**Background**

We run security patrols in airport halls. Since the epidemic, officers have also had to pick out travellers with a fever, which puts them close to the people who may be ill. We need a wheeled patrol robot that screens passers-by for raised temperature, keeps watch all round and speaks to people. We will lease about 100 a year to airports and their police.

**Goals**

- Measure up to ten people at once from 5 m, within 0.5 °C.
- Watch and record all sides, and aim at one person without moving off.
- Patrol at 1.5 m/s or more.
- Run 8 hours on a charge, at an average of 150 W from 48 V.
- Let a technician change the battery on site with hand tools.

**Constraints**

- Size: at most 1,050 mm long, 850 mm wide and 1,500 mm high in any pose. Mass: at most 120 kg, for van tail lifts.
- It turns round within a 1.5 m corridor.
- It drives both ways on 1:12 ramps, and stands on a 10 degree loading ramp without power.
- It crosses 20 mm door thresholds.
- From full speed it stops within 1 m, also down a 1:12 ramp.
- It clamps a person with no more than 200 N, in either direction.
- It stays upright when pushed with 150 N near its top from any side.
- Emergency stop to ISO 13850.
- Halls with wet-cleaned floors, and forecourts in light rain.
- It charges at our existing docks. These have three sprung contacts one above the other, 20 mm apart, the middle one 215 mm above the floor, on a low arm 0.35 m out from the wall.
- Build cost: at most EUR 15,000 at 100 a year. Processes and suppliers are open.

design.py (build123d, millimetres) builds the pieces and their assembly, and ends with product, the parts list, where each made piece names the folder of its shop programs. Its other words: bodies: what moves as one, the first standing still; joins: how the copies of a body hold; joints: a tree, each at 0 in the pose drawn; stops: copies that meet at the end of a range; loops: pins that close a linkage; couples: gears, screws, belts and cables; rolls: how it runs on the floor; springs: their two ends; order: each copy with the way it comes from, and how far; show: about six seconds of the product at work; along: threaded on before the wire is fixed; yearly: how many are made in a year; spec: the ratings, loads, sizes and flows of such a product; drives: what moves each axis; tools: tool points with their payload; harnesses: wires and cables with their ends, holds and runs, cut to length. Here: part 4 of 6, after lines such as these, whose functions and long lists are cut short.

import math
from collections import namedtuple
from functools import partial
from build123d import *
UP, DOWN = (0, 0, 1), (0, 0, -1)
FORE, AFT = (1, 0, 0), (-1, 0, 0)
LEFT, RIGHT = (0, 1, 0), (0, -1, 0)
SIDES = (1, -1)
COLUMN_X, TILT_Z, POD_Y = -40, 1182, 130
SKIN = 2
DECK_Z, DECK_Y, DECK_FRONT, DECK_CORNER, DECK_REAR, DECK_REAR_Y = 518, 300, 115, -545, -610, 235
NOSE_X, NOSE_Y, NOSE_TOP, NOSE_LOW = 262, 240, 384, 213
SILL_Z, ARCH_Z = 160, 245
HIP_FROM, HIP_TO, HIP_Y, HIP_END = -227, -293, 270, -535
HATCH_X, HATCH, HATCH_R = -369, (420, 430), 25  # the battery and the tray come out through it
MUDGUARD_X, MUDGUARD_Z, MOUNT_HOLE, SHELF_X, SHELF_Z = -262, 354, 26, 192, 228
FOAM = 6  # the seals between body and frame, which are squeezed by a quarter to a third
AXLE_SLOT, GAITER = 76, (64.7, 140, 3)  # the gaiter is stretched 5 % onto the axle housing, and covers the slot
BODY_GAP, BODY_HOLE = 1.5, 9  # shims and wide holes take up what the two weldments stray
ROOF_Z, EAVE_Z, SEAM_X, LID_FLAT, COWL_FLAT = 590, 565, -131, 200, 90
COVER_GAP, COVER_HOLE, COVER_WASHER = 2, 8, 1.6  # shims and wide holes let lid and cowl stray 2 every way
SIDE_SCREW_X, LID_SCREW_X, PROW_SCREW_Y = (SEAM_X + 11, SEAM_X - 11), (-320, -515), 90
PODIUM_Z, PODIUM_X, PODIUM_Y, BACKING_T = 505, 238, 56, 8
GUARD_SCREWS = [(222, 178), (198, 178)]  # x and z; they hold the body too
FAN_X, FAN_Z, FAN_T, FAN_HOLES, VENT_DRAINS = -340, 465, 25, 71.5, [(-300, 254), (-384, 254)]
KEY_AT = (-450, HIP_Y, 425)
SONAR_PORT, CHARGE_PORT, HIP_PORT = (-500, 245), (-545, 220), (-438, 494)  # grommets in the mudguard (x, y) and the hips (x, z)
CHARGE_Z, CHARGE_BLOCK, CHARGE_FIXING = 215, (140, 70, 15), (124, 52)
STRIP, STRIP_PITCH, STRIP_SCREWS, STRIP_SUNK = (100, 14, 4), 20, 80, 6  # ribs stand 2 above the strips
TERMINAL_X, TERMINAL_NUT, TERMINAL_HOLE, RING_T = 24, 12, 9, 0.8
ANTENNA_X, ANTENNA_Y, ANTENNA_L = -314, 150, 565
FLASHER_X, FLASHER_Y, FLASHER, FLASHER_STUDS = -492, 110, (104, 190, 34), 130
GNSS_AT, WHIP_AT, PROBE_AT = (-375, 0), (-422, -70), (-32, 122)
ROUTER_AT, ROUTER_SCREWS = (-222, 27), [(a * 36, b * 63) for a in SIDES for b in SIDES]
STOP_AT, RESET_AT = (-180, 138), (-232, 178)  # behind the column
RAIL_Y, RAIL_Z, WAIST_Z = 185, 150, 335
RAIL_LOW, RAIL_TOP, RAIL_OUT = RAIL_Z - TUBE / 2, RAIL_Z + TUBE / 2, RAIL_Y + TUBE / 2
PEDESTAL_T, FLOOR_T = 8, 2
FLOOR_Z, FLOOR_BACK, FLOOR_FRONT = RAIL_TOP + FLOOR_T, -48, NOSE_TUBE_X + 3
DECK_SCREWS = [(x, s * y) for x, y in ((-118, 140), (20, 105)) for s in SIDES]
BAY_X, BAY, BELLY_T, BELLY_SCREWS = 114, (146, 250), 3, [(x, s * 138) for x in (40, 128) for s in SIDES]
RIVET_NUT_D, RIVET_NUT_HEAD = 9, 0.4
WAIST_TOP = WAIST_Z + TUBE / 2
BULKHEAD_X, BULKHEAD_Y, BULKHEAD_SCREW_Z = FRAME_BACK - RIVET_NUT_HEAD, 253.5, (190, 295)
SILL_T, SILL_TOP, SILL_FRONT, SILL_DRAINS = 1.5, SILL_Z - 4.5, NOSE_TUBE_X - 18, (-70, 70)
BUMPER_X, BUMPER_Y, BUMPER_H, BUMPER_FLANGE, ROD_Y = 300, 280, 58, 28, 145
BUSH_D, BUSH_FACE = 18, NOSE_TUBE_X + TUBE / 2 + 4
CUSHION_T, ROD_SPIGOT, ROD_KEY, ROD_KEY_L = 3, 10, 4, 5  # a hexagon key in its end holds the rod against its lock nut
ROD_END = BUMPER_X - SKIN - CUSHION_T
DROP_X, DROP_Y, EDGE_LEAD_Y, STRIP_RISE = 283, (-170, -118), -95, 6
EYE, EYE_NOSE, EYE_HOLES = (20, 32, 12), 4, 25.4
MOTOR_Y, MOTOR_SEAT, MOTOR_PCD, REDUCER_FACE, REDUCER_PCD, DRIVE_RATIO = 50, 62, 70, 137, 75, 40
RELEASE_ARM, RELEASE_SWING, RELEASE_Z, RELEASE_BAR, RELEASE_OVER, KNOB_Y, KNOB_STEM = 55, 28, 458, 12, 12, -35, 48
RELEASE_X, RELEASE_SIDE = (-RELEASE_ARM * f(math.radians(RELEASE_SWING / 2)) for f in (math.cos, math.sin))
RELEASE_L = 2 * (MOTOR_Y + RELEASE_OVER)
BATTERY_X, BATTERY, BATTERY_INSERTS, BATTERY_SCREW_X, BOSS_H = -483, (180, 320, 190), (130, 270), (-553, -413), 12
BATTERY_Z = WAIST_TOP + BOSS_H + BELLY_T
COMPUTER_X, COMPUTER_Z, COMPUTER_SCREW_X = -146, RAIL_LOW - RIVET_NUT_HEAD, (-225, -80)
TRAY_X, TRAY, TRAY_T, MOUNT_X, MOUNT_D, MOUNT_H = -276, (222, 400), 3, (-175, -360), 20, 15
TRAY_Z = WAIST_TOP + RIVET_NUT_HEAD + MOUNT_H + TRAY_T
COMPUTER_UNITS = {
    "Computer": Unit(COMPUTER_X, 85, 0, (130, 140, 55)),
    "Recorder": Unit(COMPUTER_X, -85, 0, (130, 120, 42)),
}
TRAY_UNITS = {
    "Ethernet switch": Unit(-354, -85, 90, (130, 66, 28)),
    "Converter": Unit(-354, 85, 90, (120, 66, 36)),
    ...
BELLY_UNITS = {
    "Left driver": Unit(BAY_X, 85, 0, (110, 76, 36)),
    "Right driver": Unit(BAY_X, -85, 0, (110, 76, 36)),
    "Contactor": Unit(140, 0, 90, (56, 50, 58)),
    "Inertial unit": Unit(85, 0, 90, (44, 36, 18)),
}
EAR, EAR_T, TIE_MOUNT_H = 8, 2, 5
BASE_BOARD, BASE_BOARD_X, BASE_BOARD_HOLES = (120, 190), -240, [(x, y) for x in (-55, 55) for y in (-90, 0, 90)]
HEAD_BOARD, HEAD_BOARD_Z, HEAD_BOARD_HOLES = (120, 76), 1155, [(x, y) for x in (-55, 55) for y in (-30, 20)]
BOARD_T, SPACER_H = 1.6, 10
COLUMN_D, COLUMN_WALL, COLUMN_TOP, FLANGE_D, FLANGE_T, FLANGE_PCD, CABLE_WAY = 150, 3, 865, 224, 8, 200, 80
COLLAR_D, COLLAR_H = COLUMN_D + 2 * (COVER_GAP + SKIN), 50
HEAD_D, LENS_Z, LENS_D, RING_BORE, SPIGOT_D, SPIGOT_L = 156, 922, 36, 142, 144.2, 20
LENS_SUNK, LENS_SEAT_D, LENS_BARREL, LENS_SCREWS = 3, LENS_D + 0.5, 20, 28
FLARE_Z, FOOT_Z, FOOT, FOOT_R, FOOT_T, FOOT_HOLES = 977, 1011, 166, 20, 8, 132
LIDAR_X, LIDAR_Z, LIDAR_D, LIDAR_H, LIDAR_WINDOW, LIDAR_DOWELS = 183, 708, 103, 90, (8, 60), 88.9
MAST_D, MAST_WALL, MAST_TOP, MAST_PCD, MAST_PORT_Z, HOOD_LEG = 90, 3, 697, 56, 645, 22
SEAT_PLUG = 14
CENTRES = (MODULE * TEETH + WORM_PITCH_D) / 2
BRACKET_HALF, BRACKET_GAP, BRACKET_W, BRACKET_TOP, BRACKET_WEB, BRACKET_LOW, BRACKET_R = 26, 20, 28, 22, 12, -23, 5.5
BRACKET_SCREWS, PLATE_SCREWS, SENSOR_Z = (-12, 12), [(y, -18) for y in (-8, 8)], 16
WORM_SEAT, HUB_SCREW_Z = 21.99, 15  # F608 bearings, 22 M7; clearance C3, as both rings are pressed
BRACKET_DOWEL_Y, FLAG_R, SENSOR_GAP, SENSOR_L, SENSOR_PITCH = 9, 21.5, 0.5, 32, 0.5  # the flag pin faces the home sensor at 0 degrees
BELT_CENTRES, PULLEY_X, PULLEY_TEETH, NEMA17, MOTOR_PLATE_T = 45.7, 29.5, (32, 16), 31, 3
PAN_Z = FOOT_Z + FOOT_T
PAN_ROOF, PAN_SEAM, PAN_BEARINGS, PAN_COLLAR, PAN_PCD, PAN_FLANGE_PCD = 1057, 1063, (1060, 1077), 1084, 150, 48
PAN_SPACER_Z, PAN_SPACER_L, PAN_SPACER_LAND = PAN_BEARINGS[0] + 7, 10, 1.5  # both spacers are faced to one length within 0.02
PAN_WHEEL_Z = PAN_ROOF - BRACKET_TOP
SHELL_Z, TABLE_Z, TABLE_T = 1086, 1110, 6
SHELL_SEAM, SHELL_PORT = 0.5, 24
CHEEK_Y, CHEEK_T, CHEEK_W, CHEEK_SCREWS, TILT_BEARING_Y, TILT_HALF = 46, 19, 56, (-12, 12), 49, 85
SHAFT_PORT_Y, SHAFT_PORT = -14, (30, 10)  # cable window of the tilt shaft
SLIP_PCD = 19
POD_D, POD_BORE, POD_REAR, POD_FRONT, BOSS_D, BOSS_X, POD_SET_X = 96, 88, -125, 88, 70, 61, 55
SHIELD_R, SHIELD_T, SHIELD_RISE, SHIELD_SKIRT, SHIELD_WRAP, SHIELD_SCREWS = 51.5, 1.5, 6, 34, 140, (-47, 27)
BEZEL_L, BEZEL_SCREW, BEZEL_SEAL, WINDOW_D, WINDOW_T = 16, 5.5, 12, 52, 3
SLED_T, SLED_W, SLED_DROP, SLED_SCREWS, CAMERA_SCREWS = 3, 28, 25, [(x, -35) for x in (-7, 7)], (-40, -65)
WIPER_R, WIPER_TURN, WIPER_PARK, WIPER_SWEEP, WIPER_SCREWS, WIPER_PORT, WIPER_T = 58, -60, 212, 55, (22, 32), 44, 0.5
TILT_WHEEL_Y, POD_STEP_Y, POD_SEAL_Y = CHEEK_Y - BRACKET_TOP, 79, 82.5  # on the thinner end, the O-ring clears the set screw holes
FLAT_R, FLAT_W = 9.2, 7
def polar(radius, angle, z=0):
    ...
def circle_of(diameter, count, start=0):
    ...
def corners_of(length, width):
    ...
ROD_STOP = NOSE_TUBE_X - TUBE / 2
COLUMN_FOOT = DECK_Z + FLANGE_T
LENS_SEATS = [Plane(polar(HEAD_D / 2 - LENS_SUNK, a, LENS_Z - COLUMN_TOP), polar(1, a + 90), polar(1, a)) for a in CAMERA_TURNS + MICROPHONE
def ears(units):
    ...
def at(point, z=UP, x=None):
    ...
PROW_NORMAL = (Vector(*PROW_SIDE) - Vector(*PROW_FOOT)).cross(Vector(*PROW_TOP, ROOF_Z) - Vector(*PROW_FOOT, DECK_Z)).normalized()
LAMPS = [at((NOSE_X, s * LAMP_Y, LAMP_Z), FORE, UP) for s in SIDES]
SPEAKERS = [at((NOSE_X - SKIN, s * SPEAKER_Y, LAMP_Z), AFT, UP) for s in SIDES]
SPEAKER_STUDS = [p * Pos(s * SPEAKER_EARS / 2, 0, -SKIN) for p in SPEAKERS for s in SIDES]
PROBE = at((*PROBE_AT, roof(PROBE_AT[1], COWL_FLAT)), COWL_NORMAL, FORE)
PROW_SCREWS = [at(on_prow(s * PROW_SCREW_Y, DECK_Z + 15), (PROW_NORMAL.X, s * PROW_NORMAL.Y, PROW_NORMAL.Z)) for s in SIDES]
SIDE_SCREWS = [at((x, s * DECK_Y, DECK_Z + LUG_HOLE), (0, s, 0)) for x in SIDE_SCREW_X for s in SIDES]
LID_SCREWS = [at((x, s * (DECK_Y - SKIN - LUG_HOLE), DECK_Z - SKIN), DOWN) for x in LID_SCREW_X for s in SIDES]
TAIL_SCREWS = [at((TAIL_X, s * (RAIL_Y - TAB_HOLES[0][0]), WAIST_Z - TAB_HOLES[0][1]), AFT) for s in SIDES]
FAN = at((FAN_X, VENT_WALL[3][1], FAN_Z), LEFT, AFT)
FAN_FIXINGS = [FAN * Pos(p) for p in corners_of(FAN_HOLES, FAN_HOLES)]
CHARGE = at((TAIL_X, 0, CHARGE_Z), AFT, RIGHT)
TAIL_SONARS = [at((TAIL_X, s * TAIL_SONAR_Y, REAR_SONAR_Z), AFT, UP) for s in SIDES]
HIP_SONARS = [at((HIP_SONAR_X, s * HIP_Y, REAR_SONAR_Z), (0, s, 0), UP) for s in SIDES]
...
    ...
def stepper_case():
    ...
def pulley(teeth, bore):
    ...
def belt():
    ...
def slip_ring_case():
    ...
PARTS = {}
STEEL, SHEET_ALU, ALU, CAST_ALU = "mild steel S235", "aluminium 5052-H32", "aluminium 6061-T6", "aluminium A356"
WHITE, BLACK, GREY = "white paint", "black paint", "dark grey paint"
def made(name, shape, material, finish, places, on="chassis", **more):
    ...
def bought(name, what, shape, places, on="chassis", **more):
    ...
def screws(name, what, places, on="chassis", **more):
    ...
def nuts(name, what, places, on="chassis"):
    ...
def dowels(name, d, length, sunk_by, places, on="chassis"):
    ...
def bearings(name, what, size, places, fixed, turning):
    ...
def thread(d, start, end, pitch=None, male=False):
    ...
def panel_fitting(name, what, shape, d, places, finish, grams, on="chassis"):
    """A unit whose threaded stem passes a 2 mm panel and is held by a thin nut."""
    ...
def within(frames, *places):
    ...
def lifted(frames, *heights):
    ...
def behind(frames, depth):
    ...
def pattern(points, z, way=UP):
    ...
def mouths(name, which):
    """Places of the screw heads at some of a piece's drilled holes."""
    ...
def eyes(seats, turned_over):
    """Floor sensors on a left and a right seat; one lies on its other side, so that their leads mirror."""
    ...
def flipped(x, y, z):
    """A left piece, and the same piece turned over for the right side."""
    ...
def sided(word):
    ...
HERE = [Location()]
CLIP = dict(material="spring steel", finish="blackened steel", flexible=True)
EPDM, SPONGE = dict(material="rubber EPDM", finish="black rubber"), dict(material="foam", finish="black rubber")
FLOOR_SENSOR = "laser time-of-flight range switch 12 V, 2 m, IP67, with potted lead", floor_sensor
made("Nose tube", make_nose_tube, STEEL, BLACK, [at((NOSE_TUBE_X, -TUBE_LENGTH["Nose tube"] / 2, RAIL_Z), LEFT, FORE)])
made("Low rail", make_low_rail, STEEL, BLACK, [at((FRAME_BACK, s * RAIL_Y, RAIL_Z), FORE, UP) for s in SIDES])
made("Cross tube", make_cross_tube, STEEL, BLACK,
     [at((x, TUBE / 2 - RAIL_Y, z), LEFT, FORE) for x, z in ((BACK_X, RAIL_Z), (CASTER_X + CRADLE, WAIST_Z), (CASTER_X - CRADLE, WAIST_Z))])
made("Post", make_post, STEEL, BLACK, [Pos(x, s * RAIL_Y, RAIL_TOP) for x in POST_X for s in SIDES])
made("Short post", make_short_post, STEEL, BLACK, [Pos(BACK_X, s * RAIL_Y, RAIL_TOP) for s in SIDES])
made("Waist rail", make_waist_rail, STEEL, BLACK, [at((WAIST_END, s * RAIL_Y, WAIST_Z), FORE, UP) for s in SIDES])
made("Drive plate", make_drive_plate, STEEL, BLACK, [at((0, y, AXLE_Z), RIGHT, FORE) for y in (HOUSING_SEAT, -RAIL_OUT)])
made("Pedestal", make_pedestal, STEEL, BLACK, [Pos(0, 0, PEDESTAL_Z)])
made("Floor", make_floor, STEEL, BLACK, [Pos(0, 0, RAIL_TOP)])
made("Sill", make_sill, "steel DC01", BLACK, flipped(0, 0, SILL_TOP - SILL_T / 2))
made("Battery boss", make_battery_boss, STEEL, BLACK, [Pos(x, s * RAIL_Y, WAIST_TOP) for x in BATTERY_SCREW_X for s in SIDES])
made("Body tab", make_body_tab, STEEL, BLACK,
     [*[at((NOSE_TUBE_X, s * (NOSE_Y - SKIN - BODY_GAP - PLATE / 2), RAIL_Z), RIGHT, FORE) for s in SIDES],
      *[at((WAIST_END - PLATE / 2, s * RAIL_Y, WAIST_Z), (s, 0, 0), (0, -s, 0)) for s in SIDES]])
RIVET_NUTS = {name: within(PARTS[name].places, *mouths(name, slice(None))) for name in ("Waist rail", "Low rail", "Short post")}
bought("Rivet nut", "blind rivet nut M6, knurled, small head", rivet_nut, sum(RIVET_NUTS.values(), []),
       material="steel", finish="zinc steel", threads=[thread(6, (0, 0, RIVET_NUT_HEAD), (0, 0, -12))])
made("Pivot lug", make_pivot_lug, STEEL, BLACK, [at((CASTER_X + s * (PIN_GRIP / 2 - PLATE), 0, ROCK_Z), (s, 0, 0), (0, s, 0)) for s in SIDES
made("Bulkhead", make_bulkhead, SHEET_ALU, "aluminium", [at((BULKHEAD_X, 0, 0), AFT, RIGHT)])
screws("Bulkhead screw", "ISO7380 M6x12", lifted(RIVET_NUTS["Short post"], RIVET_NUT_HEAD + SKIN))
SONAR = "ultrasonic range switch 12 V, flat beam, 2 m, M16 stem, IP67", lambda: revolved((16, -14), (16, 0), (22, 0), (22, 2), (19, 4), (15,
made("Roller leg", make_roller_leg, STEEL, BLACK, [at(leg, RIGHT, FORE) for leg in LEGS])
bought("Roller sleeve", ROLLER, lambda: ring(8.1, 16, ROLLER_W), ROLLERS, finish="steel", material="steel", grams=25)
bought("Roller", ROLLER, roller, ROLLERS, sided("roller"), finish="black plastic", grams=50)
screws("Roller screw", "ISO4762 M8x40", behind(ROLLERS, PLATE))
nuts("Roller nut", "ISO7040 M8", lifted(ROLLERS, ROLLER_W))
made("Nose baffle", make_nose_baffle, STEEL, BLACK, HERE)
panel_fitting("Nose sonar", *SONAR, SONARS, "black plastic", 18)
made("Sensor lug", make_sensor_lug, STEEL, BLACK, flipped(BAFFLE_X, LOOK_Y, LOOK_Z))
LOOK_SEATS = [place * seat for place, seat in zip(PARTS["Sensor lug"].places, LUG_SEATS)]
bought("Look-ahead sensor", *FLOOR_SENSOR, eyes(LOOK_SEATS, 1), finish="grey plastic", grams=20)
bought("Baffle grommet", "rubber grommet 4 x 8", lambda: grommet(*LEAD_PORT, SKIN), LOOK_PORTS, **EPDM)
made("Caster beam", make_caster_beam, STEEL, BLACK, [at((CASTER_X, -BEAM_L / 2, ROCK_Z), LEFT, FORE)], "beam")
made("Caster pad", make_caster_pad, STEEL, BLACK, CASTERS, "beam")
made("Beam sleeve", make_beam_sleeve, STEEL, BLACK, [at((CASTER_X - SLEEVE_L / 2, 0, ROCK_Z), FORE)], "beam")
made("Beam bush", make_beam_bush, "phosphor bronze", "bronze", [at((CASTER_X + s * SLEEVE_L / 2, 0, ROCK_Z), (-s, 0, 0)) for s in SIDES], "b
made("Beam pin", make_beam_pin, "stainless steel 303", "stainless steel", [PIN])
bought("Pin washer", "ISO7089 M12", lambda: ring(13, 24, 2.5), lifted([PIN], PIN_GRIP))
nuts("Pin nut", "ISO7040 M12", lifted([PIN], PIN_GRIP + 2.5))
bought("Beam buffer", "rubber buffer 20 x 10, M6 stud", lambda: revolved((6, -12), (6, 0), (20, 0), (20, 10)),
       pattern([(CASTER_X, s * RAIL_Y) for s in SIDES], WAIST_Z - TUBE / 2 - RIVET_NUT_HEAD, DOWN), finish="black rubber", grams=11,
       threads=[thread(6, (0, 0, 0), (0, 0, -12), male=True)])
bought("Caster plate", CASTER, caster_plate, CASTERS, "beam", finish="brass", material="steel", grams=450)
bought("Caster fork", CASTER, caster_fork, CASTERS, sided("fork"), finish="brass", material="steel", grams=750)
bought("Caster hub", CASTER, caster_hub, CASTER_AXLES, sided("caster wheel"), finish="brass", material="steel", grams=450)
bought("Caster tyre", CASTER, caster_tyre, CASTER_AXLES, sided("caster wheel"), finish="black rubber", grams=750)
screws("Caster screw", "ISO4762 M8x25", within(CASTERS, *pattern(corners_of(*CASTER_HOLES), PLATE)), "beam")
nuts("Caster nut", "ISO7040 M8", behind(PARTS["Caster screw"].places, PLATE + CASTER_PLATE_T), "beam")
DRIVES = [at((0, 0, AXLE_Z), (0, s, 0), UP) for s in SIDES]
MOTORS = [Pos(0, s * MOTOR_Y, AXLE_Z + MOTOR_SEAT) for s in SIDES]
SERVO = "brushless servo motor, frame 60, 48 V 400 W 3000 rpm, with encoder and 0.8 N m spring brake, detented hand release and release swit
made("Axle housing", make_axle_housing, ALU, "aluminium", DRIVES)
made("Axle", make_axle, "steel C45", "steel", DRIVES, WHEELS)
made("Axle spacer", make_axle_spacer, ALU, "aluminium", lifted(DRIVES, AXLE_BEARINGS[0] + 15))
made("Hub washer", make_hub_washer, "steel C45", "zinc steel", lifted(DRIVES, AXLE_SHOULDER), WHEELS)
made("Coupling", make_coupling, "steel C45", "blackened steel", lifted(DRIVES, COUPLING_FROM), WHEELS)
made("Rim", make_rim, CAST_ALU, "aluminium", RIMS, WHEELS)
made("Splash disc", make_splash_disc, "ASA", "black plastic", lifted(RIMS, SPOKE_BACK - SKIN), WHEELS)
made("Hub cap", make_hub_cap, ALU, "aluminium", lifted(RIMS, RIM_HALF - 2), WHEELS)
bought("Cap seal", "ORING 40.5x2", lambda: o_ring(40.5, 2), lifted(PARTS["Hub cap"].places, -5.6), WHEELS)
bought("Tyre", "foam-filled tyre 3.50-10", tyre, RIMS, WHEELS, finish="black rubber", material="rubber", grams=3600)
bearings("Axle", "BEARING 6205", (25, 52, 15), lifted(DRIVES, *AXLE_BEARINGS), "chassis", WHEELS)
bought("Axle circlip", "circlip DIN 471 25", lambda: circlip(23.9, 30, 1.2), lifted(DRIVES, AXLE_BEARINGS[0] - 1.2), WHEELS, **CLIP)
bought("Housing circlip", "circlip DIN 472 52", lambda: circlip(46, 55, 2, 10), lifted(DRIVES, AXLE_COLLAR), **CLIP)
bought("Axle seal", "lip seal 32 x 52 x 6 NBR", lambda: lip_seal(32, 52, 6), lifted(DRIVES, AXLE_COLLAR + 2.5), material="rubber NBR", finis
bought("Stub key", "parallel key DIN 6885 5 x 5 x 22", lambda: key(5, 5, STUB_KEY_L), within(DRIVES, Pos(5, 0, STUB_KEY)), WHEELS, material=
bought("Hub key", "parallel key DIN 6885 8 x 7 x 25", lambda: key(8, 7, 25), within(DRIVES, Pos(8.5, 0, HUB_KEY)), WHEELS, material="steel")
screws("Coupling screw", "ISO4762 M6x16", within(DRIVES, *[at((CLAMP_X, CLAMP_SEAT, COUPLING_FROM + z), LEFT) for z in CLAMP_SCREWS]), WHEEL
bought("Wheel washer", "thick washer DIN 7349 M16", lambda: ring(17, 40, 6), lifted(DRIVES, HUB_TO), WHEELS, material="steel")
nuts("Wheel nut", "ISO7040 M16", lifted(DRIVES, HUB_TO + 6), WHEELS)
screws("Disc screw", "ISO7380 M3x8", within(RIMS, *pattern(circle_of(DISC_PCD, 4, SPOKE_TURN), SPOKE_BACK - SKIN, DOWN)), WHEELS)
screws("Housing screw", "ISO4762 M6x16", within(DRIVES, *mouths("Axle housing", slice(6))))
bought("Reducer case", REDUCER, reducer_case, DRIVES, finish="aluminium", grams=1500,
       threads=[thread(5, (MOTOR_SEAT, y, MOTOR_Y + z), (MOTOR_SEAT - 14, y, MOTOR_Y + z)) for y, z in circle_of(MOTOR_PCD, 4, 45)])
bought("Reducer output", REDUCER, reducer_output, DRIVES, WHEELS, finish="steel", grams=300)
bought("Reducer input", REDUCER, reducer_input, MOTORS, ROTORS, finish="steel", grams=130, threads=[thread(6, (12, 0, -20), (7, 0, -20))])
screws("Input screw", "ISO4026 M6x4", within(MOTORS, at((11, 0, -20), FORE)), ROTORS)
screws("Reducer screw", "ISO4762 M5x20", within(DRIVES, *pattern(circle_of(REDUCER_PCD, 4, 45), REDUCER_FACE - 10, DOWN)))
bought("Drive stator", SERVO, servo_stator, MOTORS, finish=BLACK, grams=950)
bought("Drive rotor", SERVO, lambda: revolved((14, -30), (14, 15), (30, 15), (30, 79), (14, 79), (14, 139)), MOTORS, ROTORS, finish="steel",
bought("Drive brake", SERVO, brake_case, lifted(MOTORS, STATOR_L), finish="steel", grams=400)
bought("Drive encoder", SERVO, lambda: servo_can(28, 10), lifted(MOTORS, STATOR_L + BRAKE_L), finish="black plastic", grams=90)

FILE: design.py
screws("Servo screw", "ISO4762 M5x20", within(MOTORS, *pattern(circle_of(MOTOR_PCD, 4, 45), 8)))

# Pushing the knob 27 to the left frees both wheels without power. Only a fitter who has unscrewed the lid reaches it.
# The release switches bar driving, not braking: while they have power, the drivers still hold it to creep speed and obey HALT.
LEVERS = within(PARTS["Drive brake"].places, Rot(0, 0, RELEASE_SWING / 2))
LEVER_PINS = [Pos(RELEASE_X, RELEASE_SIDE + s * MOTOR_Y, RELEASE_Z) for s in SIDES]
KNOB = [at((RELEASE_X - RELEASE_BAR / 2, RELEASE_SIDE + KNOB_Y, RELEASE_Z), AFT)]
bought("Release lever", SERVO, release_lever, LEVERS, sided("release"), finish="zinc steel", material="steel", grams=130)
made("Release rod", make_release_rod, ALU, "aluminium", [at((RELEASE_X, RELEASE_SIDE - RELEASE_L / 2, RELEASE_Z), LEFT, UP)], "release rod")
bought("Release clip", "DIN6799 5", lambda: circlip(5, 11, 0.7, 4.1), lifted(LEVER_PINS, RELEASE_BAR / 2 + 0.2), sided("release"), flexible=True)
bought("Release knob", "knob 30 on an 8 x 48 steel stem, M6",
       lambda: revolved((6, -12), (6, 0), (8, 0), *[(d, KNOB_STEM + z) for d, z in ((8, 0), (14, 0), (14, 12), (30, 16), (30, 21), (20, 24))]),
       KNOB, "release rod", finish="red plastic", grams=30, threads=[thread(6, (0, 0, 0), (0, 0, -12), male=True)])

# Bumper
RODS = [at((0, s * ROD_Y, RAIL_Z), FORE, UP) for s in SIDES]
made("Bumper bush", make_bumper_bush, "acetal (POM)", "black plastic", behind(RODS, -BUSH_FACE))
made("Bumper rod", make_bumper_rod, "stainless steel 303", "stainless steel", RODS, "bumper")
made("Bumper spring", make_bumper_spring, "stainless steel 304", "stainless steel", lifted(RODS, BUSH_FACE))
made("Bumper carrier", make_bumper_carrier, SHEET_ALU, WHITE, HERE, "bumper")
bought("Rod cushion", "polyurethane washer 10 x 16 x 3.5", lambda: ring(ROD_SPIGOT, 16, CUSHION_T + 0.5), lifted(RODS, ROD_END - 0.25), "bumper",
       material="rubber", finish="black rubber")
bought("Carrier washer", "wide washer ISO 7093 M6", lambda: ring(6.4, 18, 1.6), lifted(RODS, BUMPER_X), "bumper", material="stainless steel 304")
screws("Carrier screw", "ISO7380 M6x12", lifted(RODS, BUMPER_X + 1.6), "bumper")
bought("Rod washer", "thick washer DIN 7349 M8", lambda: ring(8.4, 21, 4), behind(RODS, -ROD_STOP), "bumper", material="stainless steel 304")
nuts("Rod nut", "ISO7040 M8", behind(RODS, 4 - ROD_STOP), "bumper")
bought("Touch strip", "safety edge 36 x 28, 564 long, 8k2 terminated", touch_strip, [Pos(BUMPER_X, 0, RAIL_Z + STRIP_RISE)], "bumper",
       material="rubber EPDM", finish="black rubber", grams=340)
panel_fitting("Drop sensor", "infrared drop sensor 12 V, M8 stem", lambda: revolved((8, -9), (8, 0), (17, 0), (17, 24), (13, 27)), 8,
              pattern([(DROP_X, y) for y in DROP_Y], RAIL_Z - BUMPER_H / 2, DOWN), "chrome", 20, "bumper")
bought("Track sensor", *FLOOR_SENSOR, eyes(TRACK_SEATS, 1), "bumper", finish="grey plastic", grams=20)
bought("Track stud", "STUD M3x20", lambda: revolved((3, 0), (3, 20)), lifted(eye_screws(TRACK_SEATS), -SKIN), "bumper", finish=WHITE)
nuts("Track sensor nut", "ISO10511 M3", lifted(eye_screws(TRACK_SEATS), EYE[2]), "bumper")

# Battery and electronics
MOUNTS = pattern([(x, s * RAIL_Y) for x in MOUNT_X for s in SIDES], WAIST_TOP + RIVET_NUT_HEAD)
BASE_POSTS = pattern([(BASE_BOARD_X + x, y) for x, y in BASE_BOARD_HOLES], TRAY_Z)
SPACER = dict(finish="brass", material="brass", threads=[thread(3, (0, 0, 0), (0, 0, -6), male=True), thread(3, (0, 0, SPACER_H), (0, 0, SPACER_H - 7))])
PACK = [Pos(BATTERY_X, 0, BATTERY_Z)]
BOXES = {name: (unit, z) for units, z in ((TRAY_UNITS, TRAY_Z), (BELLY_UNITS, RAIL_TOP), (COMPUTER_UNITS, COMPUTER_Z)) for name, unit in units.items()}
bought("Battery", "LiFePO4 battery pack 48 V 30 Ah in a sealed case with handles and four M6 inserts, with protection board (BMS), thermistor, "
       "key input, isolated RS-485 port and diode-blocked charge port", battery, PACK, finish="#27476e paint", grams=15000,
       threads=[thread(6, (*p, 0), (*p, 11)) for p in corners_of(*BATTERY_INSERTS)])
made("Battery plate", make_battery_plate, SHEET_ALU, "aluminium", [Pos(0, 0, BATTERY_Z - BELLY_T)])

screws("Pack screw", "ISO7380 M6x12", within(PACK, *pattern(corners_of(*BATTERY_INSERTS), -BELLY_T, DOWN)))
made("Computer plate", make_computer_plate, SHEET_ALU, "aluminium", HERE)
for name, seats in (("Battery plate", lifted(PARTS["Battery boss"].places, BOSS_H)), ("Computer plate", lifted(RIVET_NUTS["Low rail"], RIVET_NUT_HEAD))):
    bought(f"{name} washer", "wide washer ISO 7093 M6", lambda: ring(6.4, 18, 1.6), lifted(seats, BELLY_T), material="stainless steel 304")
    screws(f"{name} screw", "ISO7380 M6x16", lifted(seats, BELLY_T + 1.6))
nuts("Computer clinch nut", "CLINCH M4", pattern(ears(COMPUTER_UNITS), COMPUTER_Z - BELLY_T, DOWN))
screws("Computer screw", "ISO4762 M4x8", pattern(ears(COMPUTER_UNITS), COMPUTER_Z + EAR_T))
bought("Tray mount", "rubber mount 20 x 15, M6 studs", lambda: revolved((6, -12), (6, 0), (MOUNT_D, 0), (MOUNT_D, MOUNT_H), (6, MOUNT_H), (6, MOUNT_H + 12)), MOUNTS,
       finish="black rubber", grams=18, threads=[thread(6, (0, 0, 0), (0, 0, -12), male=True), thread(6, (0, 0, MOUNT_H), (0, 0, MOUNT_H + 12), male=True)])
made("Tray", make_tray, SHEET_ALU, "aluminium", [Pos(0, 0, TRAY_Z - TRAY_T)])
nuts("Tray nut", "ISO7040 M6", lifted(MOUNTS, MOUNT_H + TRAY_T))
nuts("Tray clinch nut", "CLINCH M4", pattern(ears(TRAY_UNITS), TRAY_Z - TRAY_T, DOWN))
nuts("Board clinch nut", "CLINCH M3", behind(BASE_POSTS, TRAY_T))
for name, what, finish, grams, fins in [
    ("Computer", "fanless navigation computer 12 V 30 W", GREY, 1100, 12),
    ("Recorder", "video recorder and image processor 12 V 20 W, powers its cameras over coax", BLACK, 650, 10),
    ("Ethernet switch", "Ethernet switch 12 V 4 W, six ports, one with passive PoE", GREY, 250, 0),
    ("Converter", "isolated DC-DC converter 48 V to 12 V 180 W with input fuse", "aluminium", 450, 5),
    ("Safety relay", "configurable two-channel safety relay 12 V: edge, sensor, reset and feedback inputs, off-delay", "yellow plastic", 200, 0),
    ("Amplifier", "USB audio amplifier 12 V 2 x 10 W with two microphone inputs", BLACK, 160, 0),
    ("Left driver", "servo driver 48 V 15 A, 30 A peak, isolated CAN, isolated safe torque off, stop, speed and direction inputs, brake output", BLACK, 380, 0),
    ("Right driver", "servo driver 48 V 15 A, 30 A peak, isolated CAN, isolated safe torque off, stop, speed and direction inputs, brake output, bus terminated", BLACK, 380, 0),
    ("Contactor", "two-pole DC contactor 48 V 50 A, coil 12 V, with mirror contact and timed 22 ohm precharge", "black plastic", 260, 0),
    ("Fuse box", "fuse box 58 V with a 25 A, a 15 A and a 5 A fuse", "black plastic", 90, 0),
    ("Inertial unit", "inertial measuring unit, USB", "red paint", 45, 0),
]:
    unit, z = BOXES[name]
    bought(name, what, partial(boxed_unit, name, unit, fins), [Pos(unit.x, unit.y, z)], finish=finish, grams=grams)
screws("Tray screw", "ISO4762 M4x8", pattern(ears(TRAY_UNITS), TRAY_Z + EAR_T))
made("Belly plate", make_belly_plate, SHEET_ALU, "aluminium", [Pos(0, 0, RAIL_TOP - BELLY_T)])
nuts("Belly clinch nut", "CLINCH M4", pattern(ears(BELLY_UNITS), RAIL_TOP - BELLY_T, DOWN))
screws("Belly unit screw", "ISO4762 M4x8", pattern(ears(BELLY_UNITS), RAIL_TOP + EAR_T))
nuts("Floor nut", "CLINCH M5", pattern(BELLY_SCREWS, FLOOR_Z))
screws("Belly screw", "ISO7380 M5x8", pattern(BELLY_SCREWS, RAIL_TOP - BELLY_T, DOWN))
bought("Base spacer", "hexagon spacer M3 x 10, male-female", board_spacer, BASE_POSTS, **SPACER)
made("Base board", make_base_board, "FR4", "green plastic", [Pos(BASE_BOARD_X, 0, TRAY_Z + SPACER_H)])
screws("Base board screw", "ISO7380 M3x6", lifted(BASE_POSTS, SPACER_H + BOARD_T))

# Body shell and what it carries
STRIPS = within([CHARGE], *[Pos(0, k * STRIP_PITCH, CHARGE_BLOCK[2] - STRIP_SUNK) for k in (-1, 0, 1)])
for name, shape in (("Deck", make_deck), ("Left side", make_left_side), ("Right side", make_right_side), ("Rear panel", make_rear_panel), ("Podium", make_podium),
                    ("Cowl", make_cowl), ("Prow", make_prow), ("Lid", make_lid), ("Lid tail", make_lid_tail), ("Lid rib", make_lid_rib)):
    made(name, shape, SHEET_ALU, WHITE, HERE)
made("Guard", make_guard, SHEET_ALU, "#c8404a paint", [at((0, y, 0), RIGHT, FORE) for y in (NOSE_Y + SKIN, -NOSE_Y)])
made("Mudguard", make_mudguard, SHEET_ALU, WHITE, [Pos(0, 0, MUDGUARD_Z)])
made("Vent wall", make_vent_wall, SHEET_ALU, WHITE, HERE)
made("Nose shelf", make_nose_shelf, SHEET_ALU, WHITE, [Pos(SHELF_X, 0, SHELF_Z)])
made("Podium plate", make_podium_plate, ALU, WHITE, [Pos(LIDAR_X, 0, PODIUM_Z - SKIN - BACKING_T)])
bought("Hatch trim", "rubber edge trim with a 10 mm lip, for 2 mm sheet", hatch_trim, [Pos(HATCH_X, 0, DECK_Z)], **EPDM)
BULKHEAD_EDGE = Vector(BULKHEAD_X, BULKHEAD_Y, (SILL_Z + WAIST_TOP) / 2)
BULKHEAD_GAP = (Vector(HIP_FROM, NOSE_Y) - BULKHEAD_EDGE).dot(HIP_NORMAL) - SKIN
bought("Sill tape", "self-adhesive foam tape 10 x 6, 460 long", sill_tape, flipped(0, 0, SILL_TOP + FOAM / 2), **SPONGE)
bought("Hip tape", "self-adhesive foam tape 10 x 6, 186 long", lambda: foam_strip(186),
       [at(Vector(p.X, s * p.Y, p.Z), (-HIP_NORMAL.X, -s * HIP_NORMAL.Y, 0), (HIP_NORMAL.Y, -s * HIP_NORMAL.X, 0))
        for p in [BULKHEAD_EDGE + HIP_NORMAL * BULKHEAD_GAP] for s in SIDES], **SPONGE)
bought("Mudguard tape", "self-adhesive foam tape 10 x 6, 510 long", lambda: foam_strip(510), [at((BULKHEAD_X - SKIN / 2, 0, MUDGUARD_Z), DOWN, FORE)], **SPONGE)
bought("Mudguard ring", "self-adhesive foam ring 20 x 36 x 6", lambda: ring(MOUNT_D, 36, FOAM),
       pattern([(x, s * RAIL_Y) for x in (MOUNT_X[1], *BATTERY_SCREW_X) for s in SIDES], WAIST_TOP), **SPONGE)
bought("Axle gaiter", "flat rubber collar for a 68 pipe, 140 x 3", lambda: ring(*GAITER), lifted(DRIVES, NOSE_Y), **EPDM)
bought("Sensor grommet", "rubber grommet 4 x 8", lambda: grommet(*LEAD_PORT, SKIN),
       HIP_PORTS + [Pos(SONAR_PORT[0], s * SONAR_PORT[1], MUDGUARD_Z + SKIN) for s in SIDES], **EPDM)
bought("Charge grommet", "rubber grommet 8 x 12", lambda: grommet(*POWER_PORT, SKIN), [Pos(*CHARGE_PORT, MUDGUARD_Z + SKIN)], **EPDM)
screws("Guard screw", "ISO7380 M5x12", [at((x, s * (NOSE_Y + SKIN), z), (0, s, 0)) for s in SIDES for x, z in GUARD_SCREWS])
bought("Body shim", "self-adhesive shim washer 5.5 x 18, 0.5 to 3 thick as the gap asks", lambda: ring(5.5, 18, BODY_GAP),
       behind(PARTS["Guard screw"].places, 2 * SKIN) + behind(TAIL_SCREWS, SKIN), material="stainless steel 304")
bought("Body washer", "thick washer DIN 7349 M5", lambda: ring(5.3, 15, 2), TAIL_SCREWS + pattern(DECK_SCREWS, DECK_Z), material="stainless steel 304")
screws("Tail screw", "ISO7380 M5x12", lifted(TAIL_SCREWS, 2))
screws("Deck screw", "ISO7380 M5x12", pattern(DECK_SCREWS, DECK_Z + 2))
panel_fitting("Lamp", "four-LED lamp 12 V 4 W", lamp, 16, LAMPS, "aluminium", 45)
bought("Speaker", "weatherproof loudspeaker 58 mm, 4 ohm 10 W", speaker, SPEAKERS, finish="black plastic", grams=130)
bought("Speaker stud", "STUD M3x10", lambda: revolved((3, 0), (3, 10)), SPEAKER_STUDS, finish=WHITE)
nuts("Speaker nut", "ISO10511 M3", lifted(SPEAKER_STUDS, SKIN + 2))
bought("Fan", "fan 80 x 25 with finger guard, IP55, 12 V 2 W", fan, [FAN], finish="black plastic", grams=85)
screws("Fan screw", "ISO7380 M4x35", behind(FAN_FIXINGS, FAN_T))
nuts("Fan nut", "CLINCH M4", lifted(FAN_FIXINGS, SKIN))
panel_fitting("Key switch", "key switch 16 mm, 60 V 1 A", lambda: revolved((12, -22), (12, -14), (16, -14), (16, 0), (24, 0), (20, 4), (12, 4), (12, 3)), 16,
              [at(KEY_AT, LEFT)], "chrome", 30)
panel_fitting("Tail sonar", *SONAR, TAIL_SONARS, "white plastic", 18)
panel_fitting("Hip sonar", *SONAR, HIP_SONARS, "white plastic", 18)
bought("Tail drop sensor", *FLOOR_SENSOR, eyes(ASTERN_SEATS, 0), finish="grey plastic", grams=20)
screws("Sensor screw", "ISO7380 M3x20", behind(eye_screws(LOOK_SEATS + ASTERN_SEATS), SKIN))
nuts("Sensor nut", "ISO10511 M3", lifted(eye_screws(LOOK_SEATS + ASTERN_SEATS), EYE[2]))
made("Charge block", make_charge_block, "PC V0", "white plastic", [CHARGE])  # its screws go in dry
made("Charge strip", make_charge_strip, "copper", "nickel", STRIPS)
STRIP_GRIP = CHARGE_BLOCK[2] - STRIP_SUNK + STRIP[2]
screws("Strip screw", "ISO10642 M4x20", within(STRIPS, *mouths("Charge strip", slice(1, 3))))
nuts("Strip nut", "ISO10511 M4", behind(PARTS["Strip screw"].places, STRIP_GRIP))
# A terminal clamps metal only: strip, post, the wire's ring, spring washer, lock nut. It stands free in its hole in the block
screws("Terminal screw", "ISO10642 M4x25", within(STRIPS, *mouths("Charge strip", slice(1))), finish="brass")
bought("Terminal nut", "brass hexagon spacer M4 x 12, female", lambda: nut(4, 7, TERMINAL_NUT), behind(PARTS["Terminal screw"].places, STRIP[2]),
       material="brass", finish="brass", threads=[thread(4, (0, 0, 0), (0, 0, TERMINAL_NUT))])
bought("Terminal washer", "conical spring washer DIN 6796 M4", lambda: ring(4.3, 9, 1), lifted(PARTS["Terminal nut"].places, TERMINAL_NUT + RING_T),
       material="spring steel")  # pressed flat
nuts("Terminal lock nut", "ISO10511 M4", lifted(PARTS["Terminal washer"].places, 1))
screws("Charge block screw", "ISO7380 M4x12 nylon patch", within([CHARGE], *pattern(corners_of(*CHARGE_FIXING), -SKIN, DOWN)))
made("Terminal cover", make_terminal_cover, "PA12", "black plastic", behind([CHARGE], SKIN))
screws("Terminal cover screw", "ISO7380 M4x16 nylon patch", within(PARTS["Terminal cover"].places, *pattern(circle_of(CHARGE_FIXING[0], 2), 3)))

# Cowl and lid
LUGS = [*[at((x, s * (DECK_Y - SKIN - COVER_GAP), DECK_Z), UP, (0, s, 0)) for x in SIDE_SCREW_X for s in SIDES],
        *[at((x, s * (DECK_Y - SKIN), DECK_Z), (0, -s, 0), DOWN) for x in LID_SCREW_X for s in SIDES]]
PROW_LEAN = math.asin(PROW_NORMAL.Z)
FLASHERS = [Pos(FLASHER_X, s * FLASHER_Y, ROOF_Z) for s in SIDES]
made("Collar", make_collar, ALU, WHITE, [Pos(COLUMN_X, 0, ROOF_Z)])
made("Lug", make_lug, SHEET_ALU, WHITE, LUGS)
made("Prow lug", make_prow_lug, SHEET_ALU, WHITE,
     [at((p.X, p.Y, DECK_Z), UP, (PROW_NORMAL.X, s * PROW_NORMAL.Y, 0)) * Pos((p.Z - DECK_Z) * math.tan(PROW_LEAN), 0, 0)
      for s, p in zip(SIDES, (place.position for place in lifted(PROW_SCREWS, -SKIN - COVER_GAP)))])
nuts("Lug nut", "CLINCH M4", behind(lifted(SIDE_SCREWS, -COVER_GAP) + LID_SCREWS + lifted(PROW_SCREWS, -COVER_GAP), 2 * SKIN))
bought("Lug shim", "self-adhesive shim washer 4.5 x 16, 0.5 to 4 thick as the gap asks", lambda: ring(4.5, 16, COVER_GAP),
       lifted(SIDE_SCREWS + PROW_SCREWS, -SKIN - COVER_GAP), material="stainless steel 304")
for name, seats in (("Cowl", SIDE_SCREWS[:2] + PROW_SCREWS), ("Lid", SIDE_SCREWS[2:] + LID_SCREWS)):
    bought(f"{name} washer", "thick washer DIN 7349 M4", lambda: ring(4.3, 12, COVER_WASHER), seats, material="stainless steel 304", finish=WHITE)
    screws(f"{name} screw", "ISO7380 M4x12", lifted(seats, COVER_WASHER))
for name, lens, place in zip(("Red flasher", "Blue flasher"), ("#b8323c plastic", "#2f4490 plastic"), FLASHERS):
    what = f"{name.lower()}, LED warning light 12 V 4 W"
    bought(f"{name} base", what, flasher_base, [place], finish="black plastic", grams=70,
           threads=[thread(4, (0, s * FLASHER_STUDS / 2, 0), (0, s * FLASHER_STUDS / 2, -8), male=True) for s in SIDES])
    bought(f"{name} rim", what, flasher_rim, [place], finish="chrome", grams=70)
    bought(name, what, flasher_lens, [place], finish=lens, grams=90)
nuts("Flasher nut", "ISO10511 M4", within(FLASHERS, *pattern([(0, s * FLASHER_STUDS / 2) for s in SIDES], -SKIN, DOWN)))
ANTENNA = "glass-fibre 5G antenna on a sprung foot, 565 long"
ANTENNAS = [Pos(ANTENNA_X, s * ANTENNA_Y, ROOF_Z) for s in SIDES]
panel_fitting("Antenna foot", ANTENNA, lambda: revolved((16, -14), (16, 0), (38, 0), (38, 8), (20, 10), (20, 36), (24, 36), (24, 60)), 16, ANTENNAS, "aluminium", 90)
bought("Antenna", ANTENNA, lambda: revolved((20, 60), (20, ANTENNA_L - 16), (21.5, ANTENNA_L - 16), (21.5, ANTENNA_L - 3), (16, ANTENNA_L)), ANTENNAS,
       finish="white plastic", grams=140)
panel_fitting("Whip", "Wi-Fi whip antenna", lambda: revolved((8, -9), (8, 0), (14, 0), (12, 22), (5, 28), (5, 95), (8, 97), (8, 110), (4, 112), (4, 125)), 8,
              [Pos(*WHIP_AT, ROOF_Z)], "black plastic", 18)
panel_fitting("Satellite antenna", "GNSS antenna 124 x 28", gnss_antenna, 16, [Pos(*GNSS_AT, ROOF_Z)], "white plastic", 220)
panel_fitting("Air probe", "air temperature probe, NTC 10k", lambda: revolved((12, -14), (12, 0), (20, 0), (20, 12), (24, 12), (24, 26), (18, 30)), 12, [PROBE], "#d8d47a plastic", 20)
bought("Router", "5G router with Wi-Fi and GNSS receiver, 12 V 8 W", router, [Pos(*ROUTER_AT, ROOF_Z - SKIN)], finish=GREY, grams=330)
screws("Router screw", "ISO7380 M4x12", within([Pos(*ROUTER_AT, 0)], *pattern(ROUTER_SCREWS, ROOF_Z)), finish=WHITE)
nuts("Router nut", "ISO10511 M4", behind(PARTS["Router screw"].places, SKIN + EAR_T))
bought("Stop button", "emergency stop button 22 mm, two NC contacts",
       lambda: revolved((22, -36), (22, 0), (30, 0), (30, 12), (20, 12), (20, 18), (38, 18), (38, 26), (28, 30)), [Pos(*STOP_AT, ROOF_Z)],
       finish="red plastic", grams=45, threads=[thread(22, (0, 0, 0), (0, 0, -36), 1, True)])
bought("Stop button nut", "ring nut M22 x 1", lambda: ring(22, 29, 6), behind(PARTS["Stop button"].places, SKIN), finish="black plastic", grams=3,
       threads=[thread(22, (0, 0, 0), (0, 0, 6), 1)])
panel_fitting("Reset button", "flush push button 16 mm, IP67", lambda: revolved((12, -22), (12, -14), (16, -14), (16, 0), (19, 0), (18, 2), (12, 2), (12, 1.5)), 16,
              [Pos(*RESET_AT, ROOF_Z)], "stainless steel", 15)

# Column
AXIS, RING = [Pos(COLUMN_X, 0, 0)], [Pos(COLUMN_X, 0, COLUMN_TOP)]
FITTINGS = within(RING, *[seat.location for seat in LENS_SEATS])
made("Column flange", make_column_flange, ALU, WHITE, lifted(AXIS, DECK_Z))
made("Column", make_column, ALU, WHITE, lifted(AXIS, DECK_Z))
dowels("Flange dowel", 6, 18, PEDESTAL_T, within(PARTS["Pedestal"].places, *mouths("Pedestal", slice(-2, None))))
bought("Flange washer", "ISO7089 M8", lambda: ring(8.4, 16, 1.6), within(AXIS, *pattern(circle_of(FLANGE_PCD, 6, 30), COLUMN_FOOT)))
screws("Flange screw", "ISO4762 M8x20", lifted(PARTS["Flange washer"].places, 1.6))
bought("Collar seal", "rubber storm collar for a 150 pipe", collar_seal, lifted(AXIS, ROOF_Z + COLLAR_H), **EPDM)
made("Camera ring", make_camera_ring, CAST_ALU, WHITE, RING)
screws("Column screw", "ISO10642 M4x10", within(PARTS["Column"].places, *mouths("Column", slice(4))), finish=WHITE)
bought("Ring camera", "flush HD camera, 110 degree lens, 36 flange with gasket, power over coax", lambda: ring_fitting(27, 14), FITTINGS[:4],
       finish="black plastic", grams=45)
bought("Microphone", "flush weatherproof microphone, 36 flange with gasket", lambda: ring_fitting(15, 17), FITTINGS[4:], finish="#2c2c30 plastic", grams=25)
screws("Fitting screw", "ISO10642 M3x8", within(FITTINGS, *pattern(circle_of(LENS_SCREWS, 2), LENS_SUNK)))

# Lidar
MAST, SEAT, LIDAR = ([Pos(LIDAR_X, 0, z)] for z in (PODIUM_Z, MAST_TOP, LIDAR_Z))
LIDAR_UNIT = "16-line lidar, 103 mm, 12 V 8 W over its Ethernet lead"
made("Mast foot", make_mast_foot, ALU, "aluminium", MAST)
made("Mast", make_mast, ALU, WHITE, MAST)
made("Lidar seat", make_lidar_seat, ALU, WHITE, SEAT)
made("Lidar hood", make_lidar_hood, "PA12", "white plastic", LIDAR)
screws("Mast foot screw", "ISO4762 M5x30", within(MAST, *mouths("Mast foot", slice(3))))
screws("Mast screw", "ISO10642 M4x12", within(MAST, *mouths("Mast", slice(6))))
bought("Mast grommet", "slit rubber grommet 5 x 22", lambda: grommet(5, 22, 4), within(MAST, mouths("Mast", slice(6, 7))[0] * Pos(0, 0, -0.5)),
       **EPDM)
bought("Lidar base", LIDAR_UNIT, lidar_base, LIDAR, finish=GREY, material="aluminium", grams=300, threads=[thread(6.35, (0, 0, 0), (0, 0, 7.5), 1.27)])
bought("Lidar window", LIDAR_UNIT, lambda: revolved((LIDAR_D, LIDAR_WINDOW[0]), (LIDAR_D, LIDAR_H)), LIDAR, finish="#101c28 plastic", grams=530)

bought("Lidar screw", "socket screw 1/4-20 UNC x 1 1/4", lambda: screw("ISO4762", 6.35, 31.75), behind(SEAT, SEAT_PLUG), material="steel",
       threads=[thread(6.35, (0, 0, 0), (0, 0, -31.75), 1.27, True)])
dowels("Lidar dowel", 4, 12, 8, within(LIDAR, *[Pos(0, s * LIDAR_DOWELS / 2) for s in SIDES]))
screws("Hood screw", "ISO7380 M3x10", within(SEAT, *[at(polar(LIDAR_D / 2 + 3, 180 + s * HOOD_LEG, 5.5), polar(1, 180 + s * HOOD_LEG)) for s in SIDES]))

# Worm units, pan first: 0.17 N m at 1.35 A rms, x 2 x 40 at 40 % efficiency, leaves 5.5 N m. The worms lock themselves.
# The motors' low inductance lets 12 V drive them at 800 rpm, which pans 60 degrees a second.
# Both meshes are packed with synthetic worm gear grease
GEARS = [Pos(COLUMN_X, 0, PAN_WHEEL_Z), at((COLUMN_X, TILT_WHEEL_Y, TILT_Z), LEFT, FORE)]
UNITS = within(GEARS, Pos(0, CENTRES, 0))
WORM_LINES = within(UNITS, at((0, 0, 0), FORE, LEFT))
STEPPERS = within(WORM_LINES, Pos(0, -BELT_CENTRES, BRACKET_HALF))
CARRIERS, WORMS, STEPPER_ROTORS = ["chassis", "head"], ["pan worm", "tilt worm"], ["pan rotor", "tilt rotor"]
STEPPER = "stepper motor NEMA 17, 0.36 N m, 2.8 A, 0.6 mH, with encoder"
made("Worm bracket", make_worm_bracket, ALU, "aluminium", UNITS, CARRIERS)
made("Worm", make_worm, "alloy steel 42CrMo4", "steel", within(WORM_LINES, Rot(0, 0, 180)), WORMS)
made("Worm wheel", make_worm_wheel, "phosphor bronze", "bronze", GEARS, ["head", "pods"])
made("Motor plate", make_motor_plate, SHEET_ALU, "aluminium", lifted(WORM_LINES, BRACKET_HALF), CARRIERS)
bearings("Worm", "flanged ball bearing F608ZZ C3", (8, 22, 7, 25), within(UNITS, *[at((s * 20.5, 0, 0), (s, 0, 0)) for s in SIDES]), CARRIERS, WORMS)
bought("Worm clip", "DIN6799 7", lambda: circlip(7, 14, 0.9, 5.8), within(UNITS, *[at((s * 27.5, 0, 0), (s, 0, 0), LEFT) for s in SIDES]), WORMS, flexible=True)
screws("Wheel set screw", "ISO4026 M5x8", within(GEARS, at((-FLAT_R - 8, 0, HUB_SCREW_Z), AFT)), ["head", "pods"])
screws("Motor plate screw", "ISO7380 M3x8", within(WORM_LINES, *pattern(PLATE_SCREWS, BRACKET_HALF + MOTOR_PLATE_T)), CARRIERS)
bought("Stepper", STEPPER, stepper_case, STEPPERS, CARRIERS, finish=BLACK, grams=250, threads=[thread(3, (*p, 0), (*p, -5)) for p in corners_of(NEMA17, NEMA17)])
bought("Stepper rotor", STEPPER, lambda: revolved((5, -35.9), (5, -30), (21, -30), (21, -9), (5, -9), (5, 18)), STEPPERS, STEPPER_ROTORS, finish="steel", grams=50)
screws("Stepper screw", "ISO7380 M3x6", within(STEPPERS, *pattern(corners_of(NEMA17, NEMA17), MOTOR_PLATE_T)), CARRIERS)
for name, teeth, bore, drop, on in (("Worm pulley", PULLEY_TEETH[0], 8, 0, WORMS), ("Motor pulley", PULLEY_TEETH[1], 5, BELT_CENTRES, STEPPER_ROTORS)):
    bought(name, f"GT2 pulley, {teeth} teeth, bore {bore}", partial(pulley, teeth, bore), within(WORM_LINES, Pos(0, -drop, PULLEY_X) * Rot(0, 0, 180 * (drop > 0))), on,
           material="aluminium", finish="aluminium", threads=[thread(3, (0, bore / 2 + 4.5, 3.3), (0, bore / 2, 3.3))])
    screws(f"{name} screw", "ISO4026 M3x4", within(PARTS[name].places, at((0, bore / 2 + 4, 3.3), LEFT)), on)
bought("Belt", "GT2 toothed belt 140 x 6", belt, lifted(WORM_LINES, PULLEY_X + 7.5), CARRIERS, material="rubber CR", finish="black rubber")
bought("Home sensor", "inductive sensor M5 x 0.5, 1.5 mm range, 12 V NPN", lambda: revolved((5, 0), (5, SENSOR_L)),
       within(GEARS, at((0, FLAG_R + SENSOR_GAP, SENSOR_Z), LEFT)), CARRIERS,
       finish="steel", grams=4, threads=[thread(5, (0, 0, 0), (0, 0, SENSOR_L), SENSOR_PITCH, True)])
nuts("Home sensor nut", "ISO4035 M5x0.5", within(UNITS, at((0, -BRACKET_W / 2, SENSOR_Z), RIGHT, FORE)), CARRIERS)
dowels("Flag pin", 4, 10, 10, within(GEARS, at((0, FLAG_R, SENSOR_Z), LEFT)), ["head", "pods"])
dowels("Bracket dowel", 4, 16, 10, within(UNITS, *mouths("Worm bracket", slice(-2, None))), CARRIERS)

# Pan stage
made("Head foot", make_head_foot, ALU, WHITE, lifted(AXIS, FOOT_Z))
made("Pan base", make_pan_base, ALU, WHITE, AXIS)
made("Pan spacer", make_pan_spacer, ALU, "aluminium", lifted(AXIS, PAN_SPACER_Z))
made("Pan inner spacer", make_pan_inner_spacer, ALU, "aluminium", lifted(AXIS, PAN_SPACER_Z), "head")
made("Pan shaft", make_pan_shaft, "steel C45", "steel", AXIS, "head")
made("Turntable", make_turntable, ALU, WHITE, AXIS, "head")
bearings("Pan", "ball bearing 6807-2RS, 35 x 47 x 7", (35, 47, 7), lifted(AXIS, *PAN_BEARINGS), "chassis", "head")
bought("Pan circlip", "spiral retaining ring without lugs, for a 35 shaft", lambda: circlip(33, 40.5, 1.5), lifted(AXIS, PAN_BEARINGS[0] - 1.5), "head", **CLIP)
bought("Base circlip", "spiral retaining ring without lugs, for a 47 bore", lambda: circlip(42, 49.5, 1.75, 10), lifted(AXIS, PAN_COLLAR), **CLIP)
bought("Pan seal", "lip seal 38 x 47 x 6 NBR", lambda: lip_seal(38, 47, 6), lifted(AXIS, PAN_COLLAR + 5), material="rubber NBR", finish="black rubber")
screws("Head bolt", "ISO4762 M6x16", within(AXIS, *pattern(corners_of(FOOT_HOLES, FOOT_HOLES), PAN_Z)), finish="blackened steel")
screws("Base screw", "ISO10642 M3x16", within(lifted(AXIS, FOOT_Z), *mouths("Head foot", slice(6))))
screws("Pan bracket screw", "ISO7380 M4x16", within(AXIS, *mouths("Pan base", slice(6, 8))))
screws("Access plug", "ISO4026 M8x8", within(AXIS, *mouths("Pan base", slice(8, 9))))
screws("Turntable screw", "ISO7380 M4x12", within(AXIS, *mouths("Turntable", slice(4))), "head")
dowels("Foot dowel", 3, 20, FOOT_T + 6, within(PARTS["Head foot"].places, *mouths("Head foot", slice(-2, None))))
dowels("Cheek dowel", 4, 12, TABLE_T, within(AXIS, *mouths("Turntable", slice(-4, None))), "head")
SLIP_RING = "capsule slip ring 12.4 mm, 12 ways, 2 A, for 100 Mbit Ethernet"
bought("Slip ring stator", SLIP_RING, slip_ring_case, lifted(AXIS, PAN_Z), finish="black plastic", grams=10)
bought("Slip ring rotor", SLIP_RING, lambda: revolved((7, 6.1), (7, 33)), lifted(AXIS, PAN_Z), "head", finish="black plastic", grams=4)
bought("Slip ring bush", "rubber bush 7 x 14 x 5", lambda: ring(6.8, 14.2, 5), lifted(AXIS, PAN_Z + 27.5), "head", material="rubber NBR", finish="black rubber")
screws("Slip ring screw", "ISO4762 M2x8", within(AXIS, *pattern(circle_of(SLIP_PCD, 3, 30), PAN_Z + 2)))

# Tilt stage
CHEEKS = [at((COLUMN_X, s * CHEEK_Y, TILT_Z), (0, s, 0), (-s, 0, 0)) for s in SIDES]
SHELLS = [Pos(COLUMN_X, 0, TILT_Z) * Rot(0, 0, a) for a in (0, 180)]
HEAD_BOARD_AT = at((COLUMN_X - CHEEK_W / 2 - SPACER_H, 0, HEAD_BOARD_Z), AFT, RIGHT)
TILT_SEAT = TILT_BEARING_Y - CHEEK_Y
made("Cheek", make_cheek, ALU, "aluminium", CHEEKS, "head")
dowels("Tilt stop pin", 4, 16, 7, within(CHEEKS[:1], *mouths("Cheek", slice(-2, None))), "head")
made("Tilt shaft", make_tilt_shaft, "stainless steel 303", "stainless steel", [at((COLUMN_X, 0, TILT_Z), LEFT, UP)], "pods")
made("Head shell", make_head_shell, CAST_ALU, WHITE, SHELLS, "head")
TAPE = dict(material="foam", finish="light grey plastic")
bought("Crown tape", "self-adhesive foam tape 3 x 1.5, 220 long", lambda: seam_tape((-HEAD_D, HEAD_D), (SHELL_PORT / 2, HEAD_D)), SHELLS[:1], "head", **TAPE)
bought("Side tape", "self-adhesive foam tape 3 x 1.5, 60 long", lambda: seam_tape((0, HEAD_D), (TABLE_Z - TILT_Z + 1, -SHELL_PORT / 2)), SHELLS, "head", **TAPE)
made("Head board", make_head_board, "FR4", "green plastic", [HEAD_BOARD_AT], "head")
bought("Shaft grommet", "oval rubber cable grip 30 x 10", cable_grip, [at((COLUMN_X, SHAFT_PORT_Y, TILT_Z + 7), UP, LEFT)], "pods",
       **EPDM)
bearings("Tilt", "ball bearing 6804ZZ C3, 20 x 32 x 7", (20, 32, 7), lifted(CHEEKS, TILT_SEAT), "head", "pods")
bought("Tilt circlip", "circlip DIN 471 20", lambda: circlip(19, 24.5, 1.2), lifted(CHEEKS, TILT_SEAT + 7), "pods", flexible=True)
bought("Tilt seal", "lip seal 20 x 32 x 5 NBR", lambda: lip_seal(19.9, 32, 5), lifted(CHEEKS, CHEEK_T - 5.5), "head", material="rubber NBR", finish="black rubber")
screws("Cheek screw", "ISO4762 M5x16", behind(within(AXIS, *mouths("Turntable", slice(4, 8))), TABLE_T), "head")
screws("Tilt bracket screw", "ISO4762 M4x20", within(CHEEKS[:1], *pattern([(x, -CENTRES) for x in BRACKET_SCREWS], CHEEK_T - 6)), "head")
bought("Head spacer", "hexagon spacer M3 x 10, male-female", board_spacer, within([HEAD_BOARD_AT], *pattern(HEAD_BOARD_HOLES, -SPACER_H)), "head", **SPACER)
screws("Head board screw", "ISO7380 M3x6", within([HEAD_BOARD_AT], *pattern(HEAD_BOARD_HOLES, BOARD_T)), "head")
screws("Shell screw", "ISO10642 M3x8", within(SHELLS, *mouths("Head shell", slice(4))), "head", finish=WHITE)

# Pods: thermal on the left, visible light on the right
PODS = [at((COLUMN_X, s * POD_Y, TILT_Z), FORE, (0, -s, 0)) for s in SIDES]
BEZELS = [at((COLUMN_X + POD_FRONT, s * POD_Y, TILT_Z), FORE, LEFT) for s in SIDES]
WIPER_CASE = PODS[1] * Rot(0, 0, WIPER_TURN)
WIPER = WIPER_CASE * Pos(WIPER_R, 0, POD_FRONT) * Rot(0, 0, WIPER_PARK)
GEARMOTOR = "N20 gear motor 12 V, 298:1, with leads"  # the head board limits it to 0.43 A, so it meets the stops with half its stall torque
BLADE = "wiper blade, 50 long, with an M2 centre fixing"
made("Thermal pod", make_thermal_pod, CAST_ALU, WHITE, PODS[:1], "pods")
made("Camera pod", make_camera_pod, CAST_ALU, WHITE, PODS[1:], "pods")
made("Left shield", make_left_shield, SHEET_ALU, WHITE, [Pos(COLUMN_X, POD_Y, TILT_Z)], "pods")
made("Right shield", make_right_shield, SHEET_ALU, WHITE, [Pos(COLUMN_X, -POD_Y, TILT_Z)], "pods")
made("Bezel", make_bezel, ALU, BLACK, BEZELS, "pods")
made("Sled", make_sled, "steel DC01", "zinc steel", BEZELS, "pods")
screws("Pod set screw", "ISO4026 M5x10", within(PODS, *[at((POD_SET_X, 0, s * (FLAT_R + 10)), (0, 0, s)) for s in SIDES]), "pods")

screws("Shield screw", "ISO7380 M3x5", within(PODS, *[at((-SHIELD_R - SHIELD_T, 0, z), AFT) for z in SHIELD_SCREWS]), "pods")
screws("Bezel screw", "ISO10642 M3x10", within(PODS, *mouths("Thermal pod", slice(-2, None))), "pods")
screws("Sled screw", "ISO7380 M3x8", within(BEZELS, *pattern(SLED_SCREWS, -BEZEL_L - SLED_T, DOWN)), "pods")
screws("Camera screw", "ISO7380 M3x8", within(BEZELS, *[at((0, -SLED_DROP - SLED_T, z), RIGHT) for z in CAMERA_SCREWS]), "pods")
bought("Bezel seal", "ORING 85x2", lambda: o_ring(85, 2), lifted(BEZELS, -BEZEL_SEAL), "pods")
bought("Pod seal", "ORING 15.5x1.5", lambda: o_ring(15.5, 1.5), lifted(PARTS["Tilt shaft"].places, POD_SEAL_Y, -POD_SEAL_Y), "pods")
bought("Germanium window", "germanium window 52 x 3, hard carbon coated", lambda: revolved((WINDOW_D, -WINDOW_T), (WINDOW_D, 0)), BEZELS[:1], "pods",
       finish="black glass", material="glass", grams=34)  # germanium: black to the eye, clear to the thermal core
bought("Glass window", "glass window 52 x 3", lambda: revolved((WINDOW_D, -WINDOW_T), (WINDOW_D, 0)), BEZELS[1:], "pods", finish="clear", material="glass", grams=16)
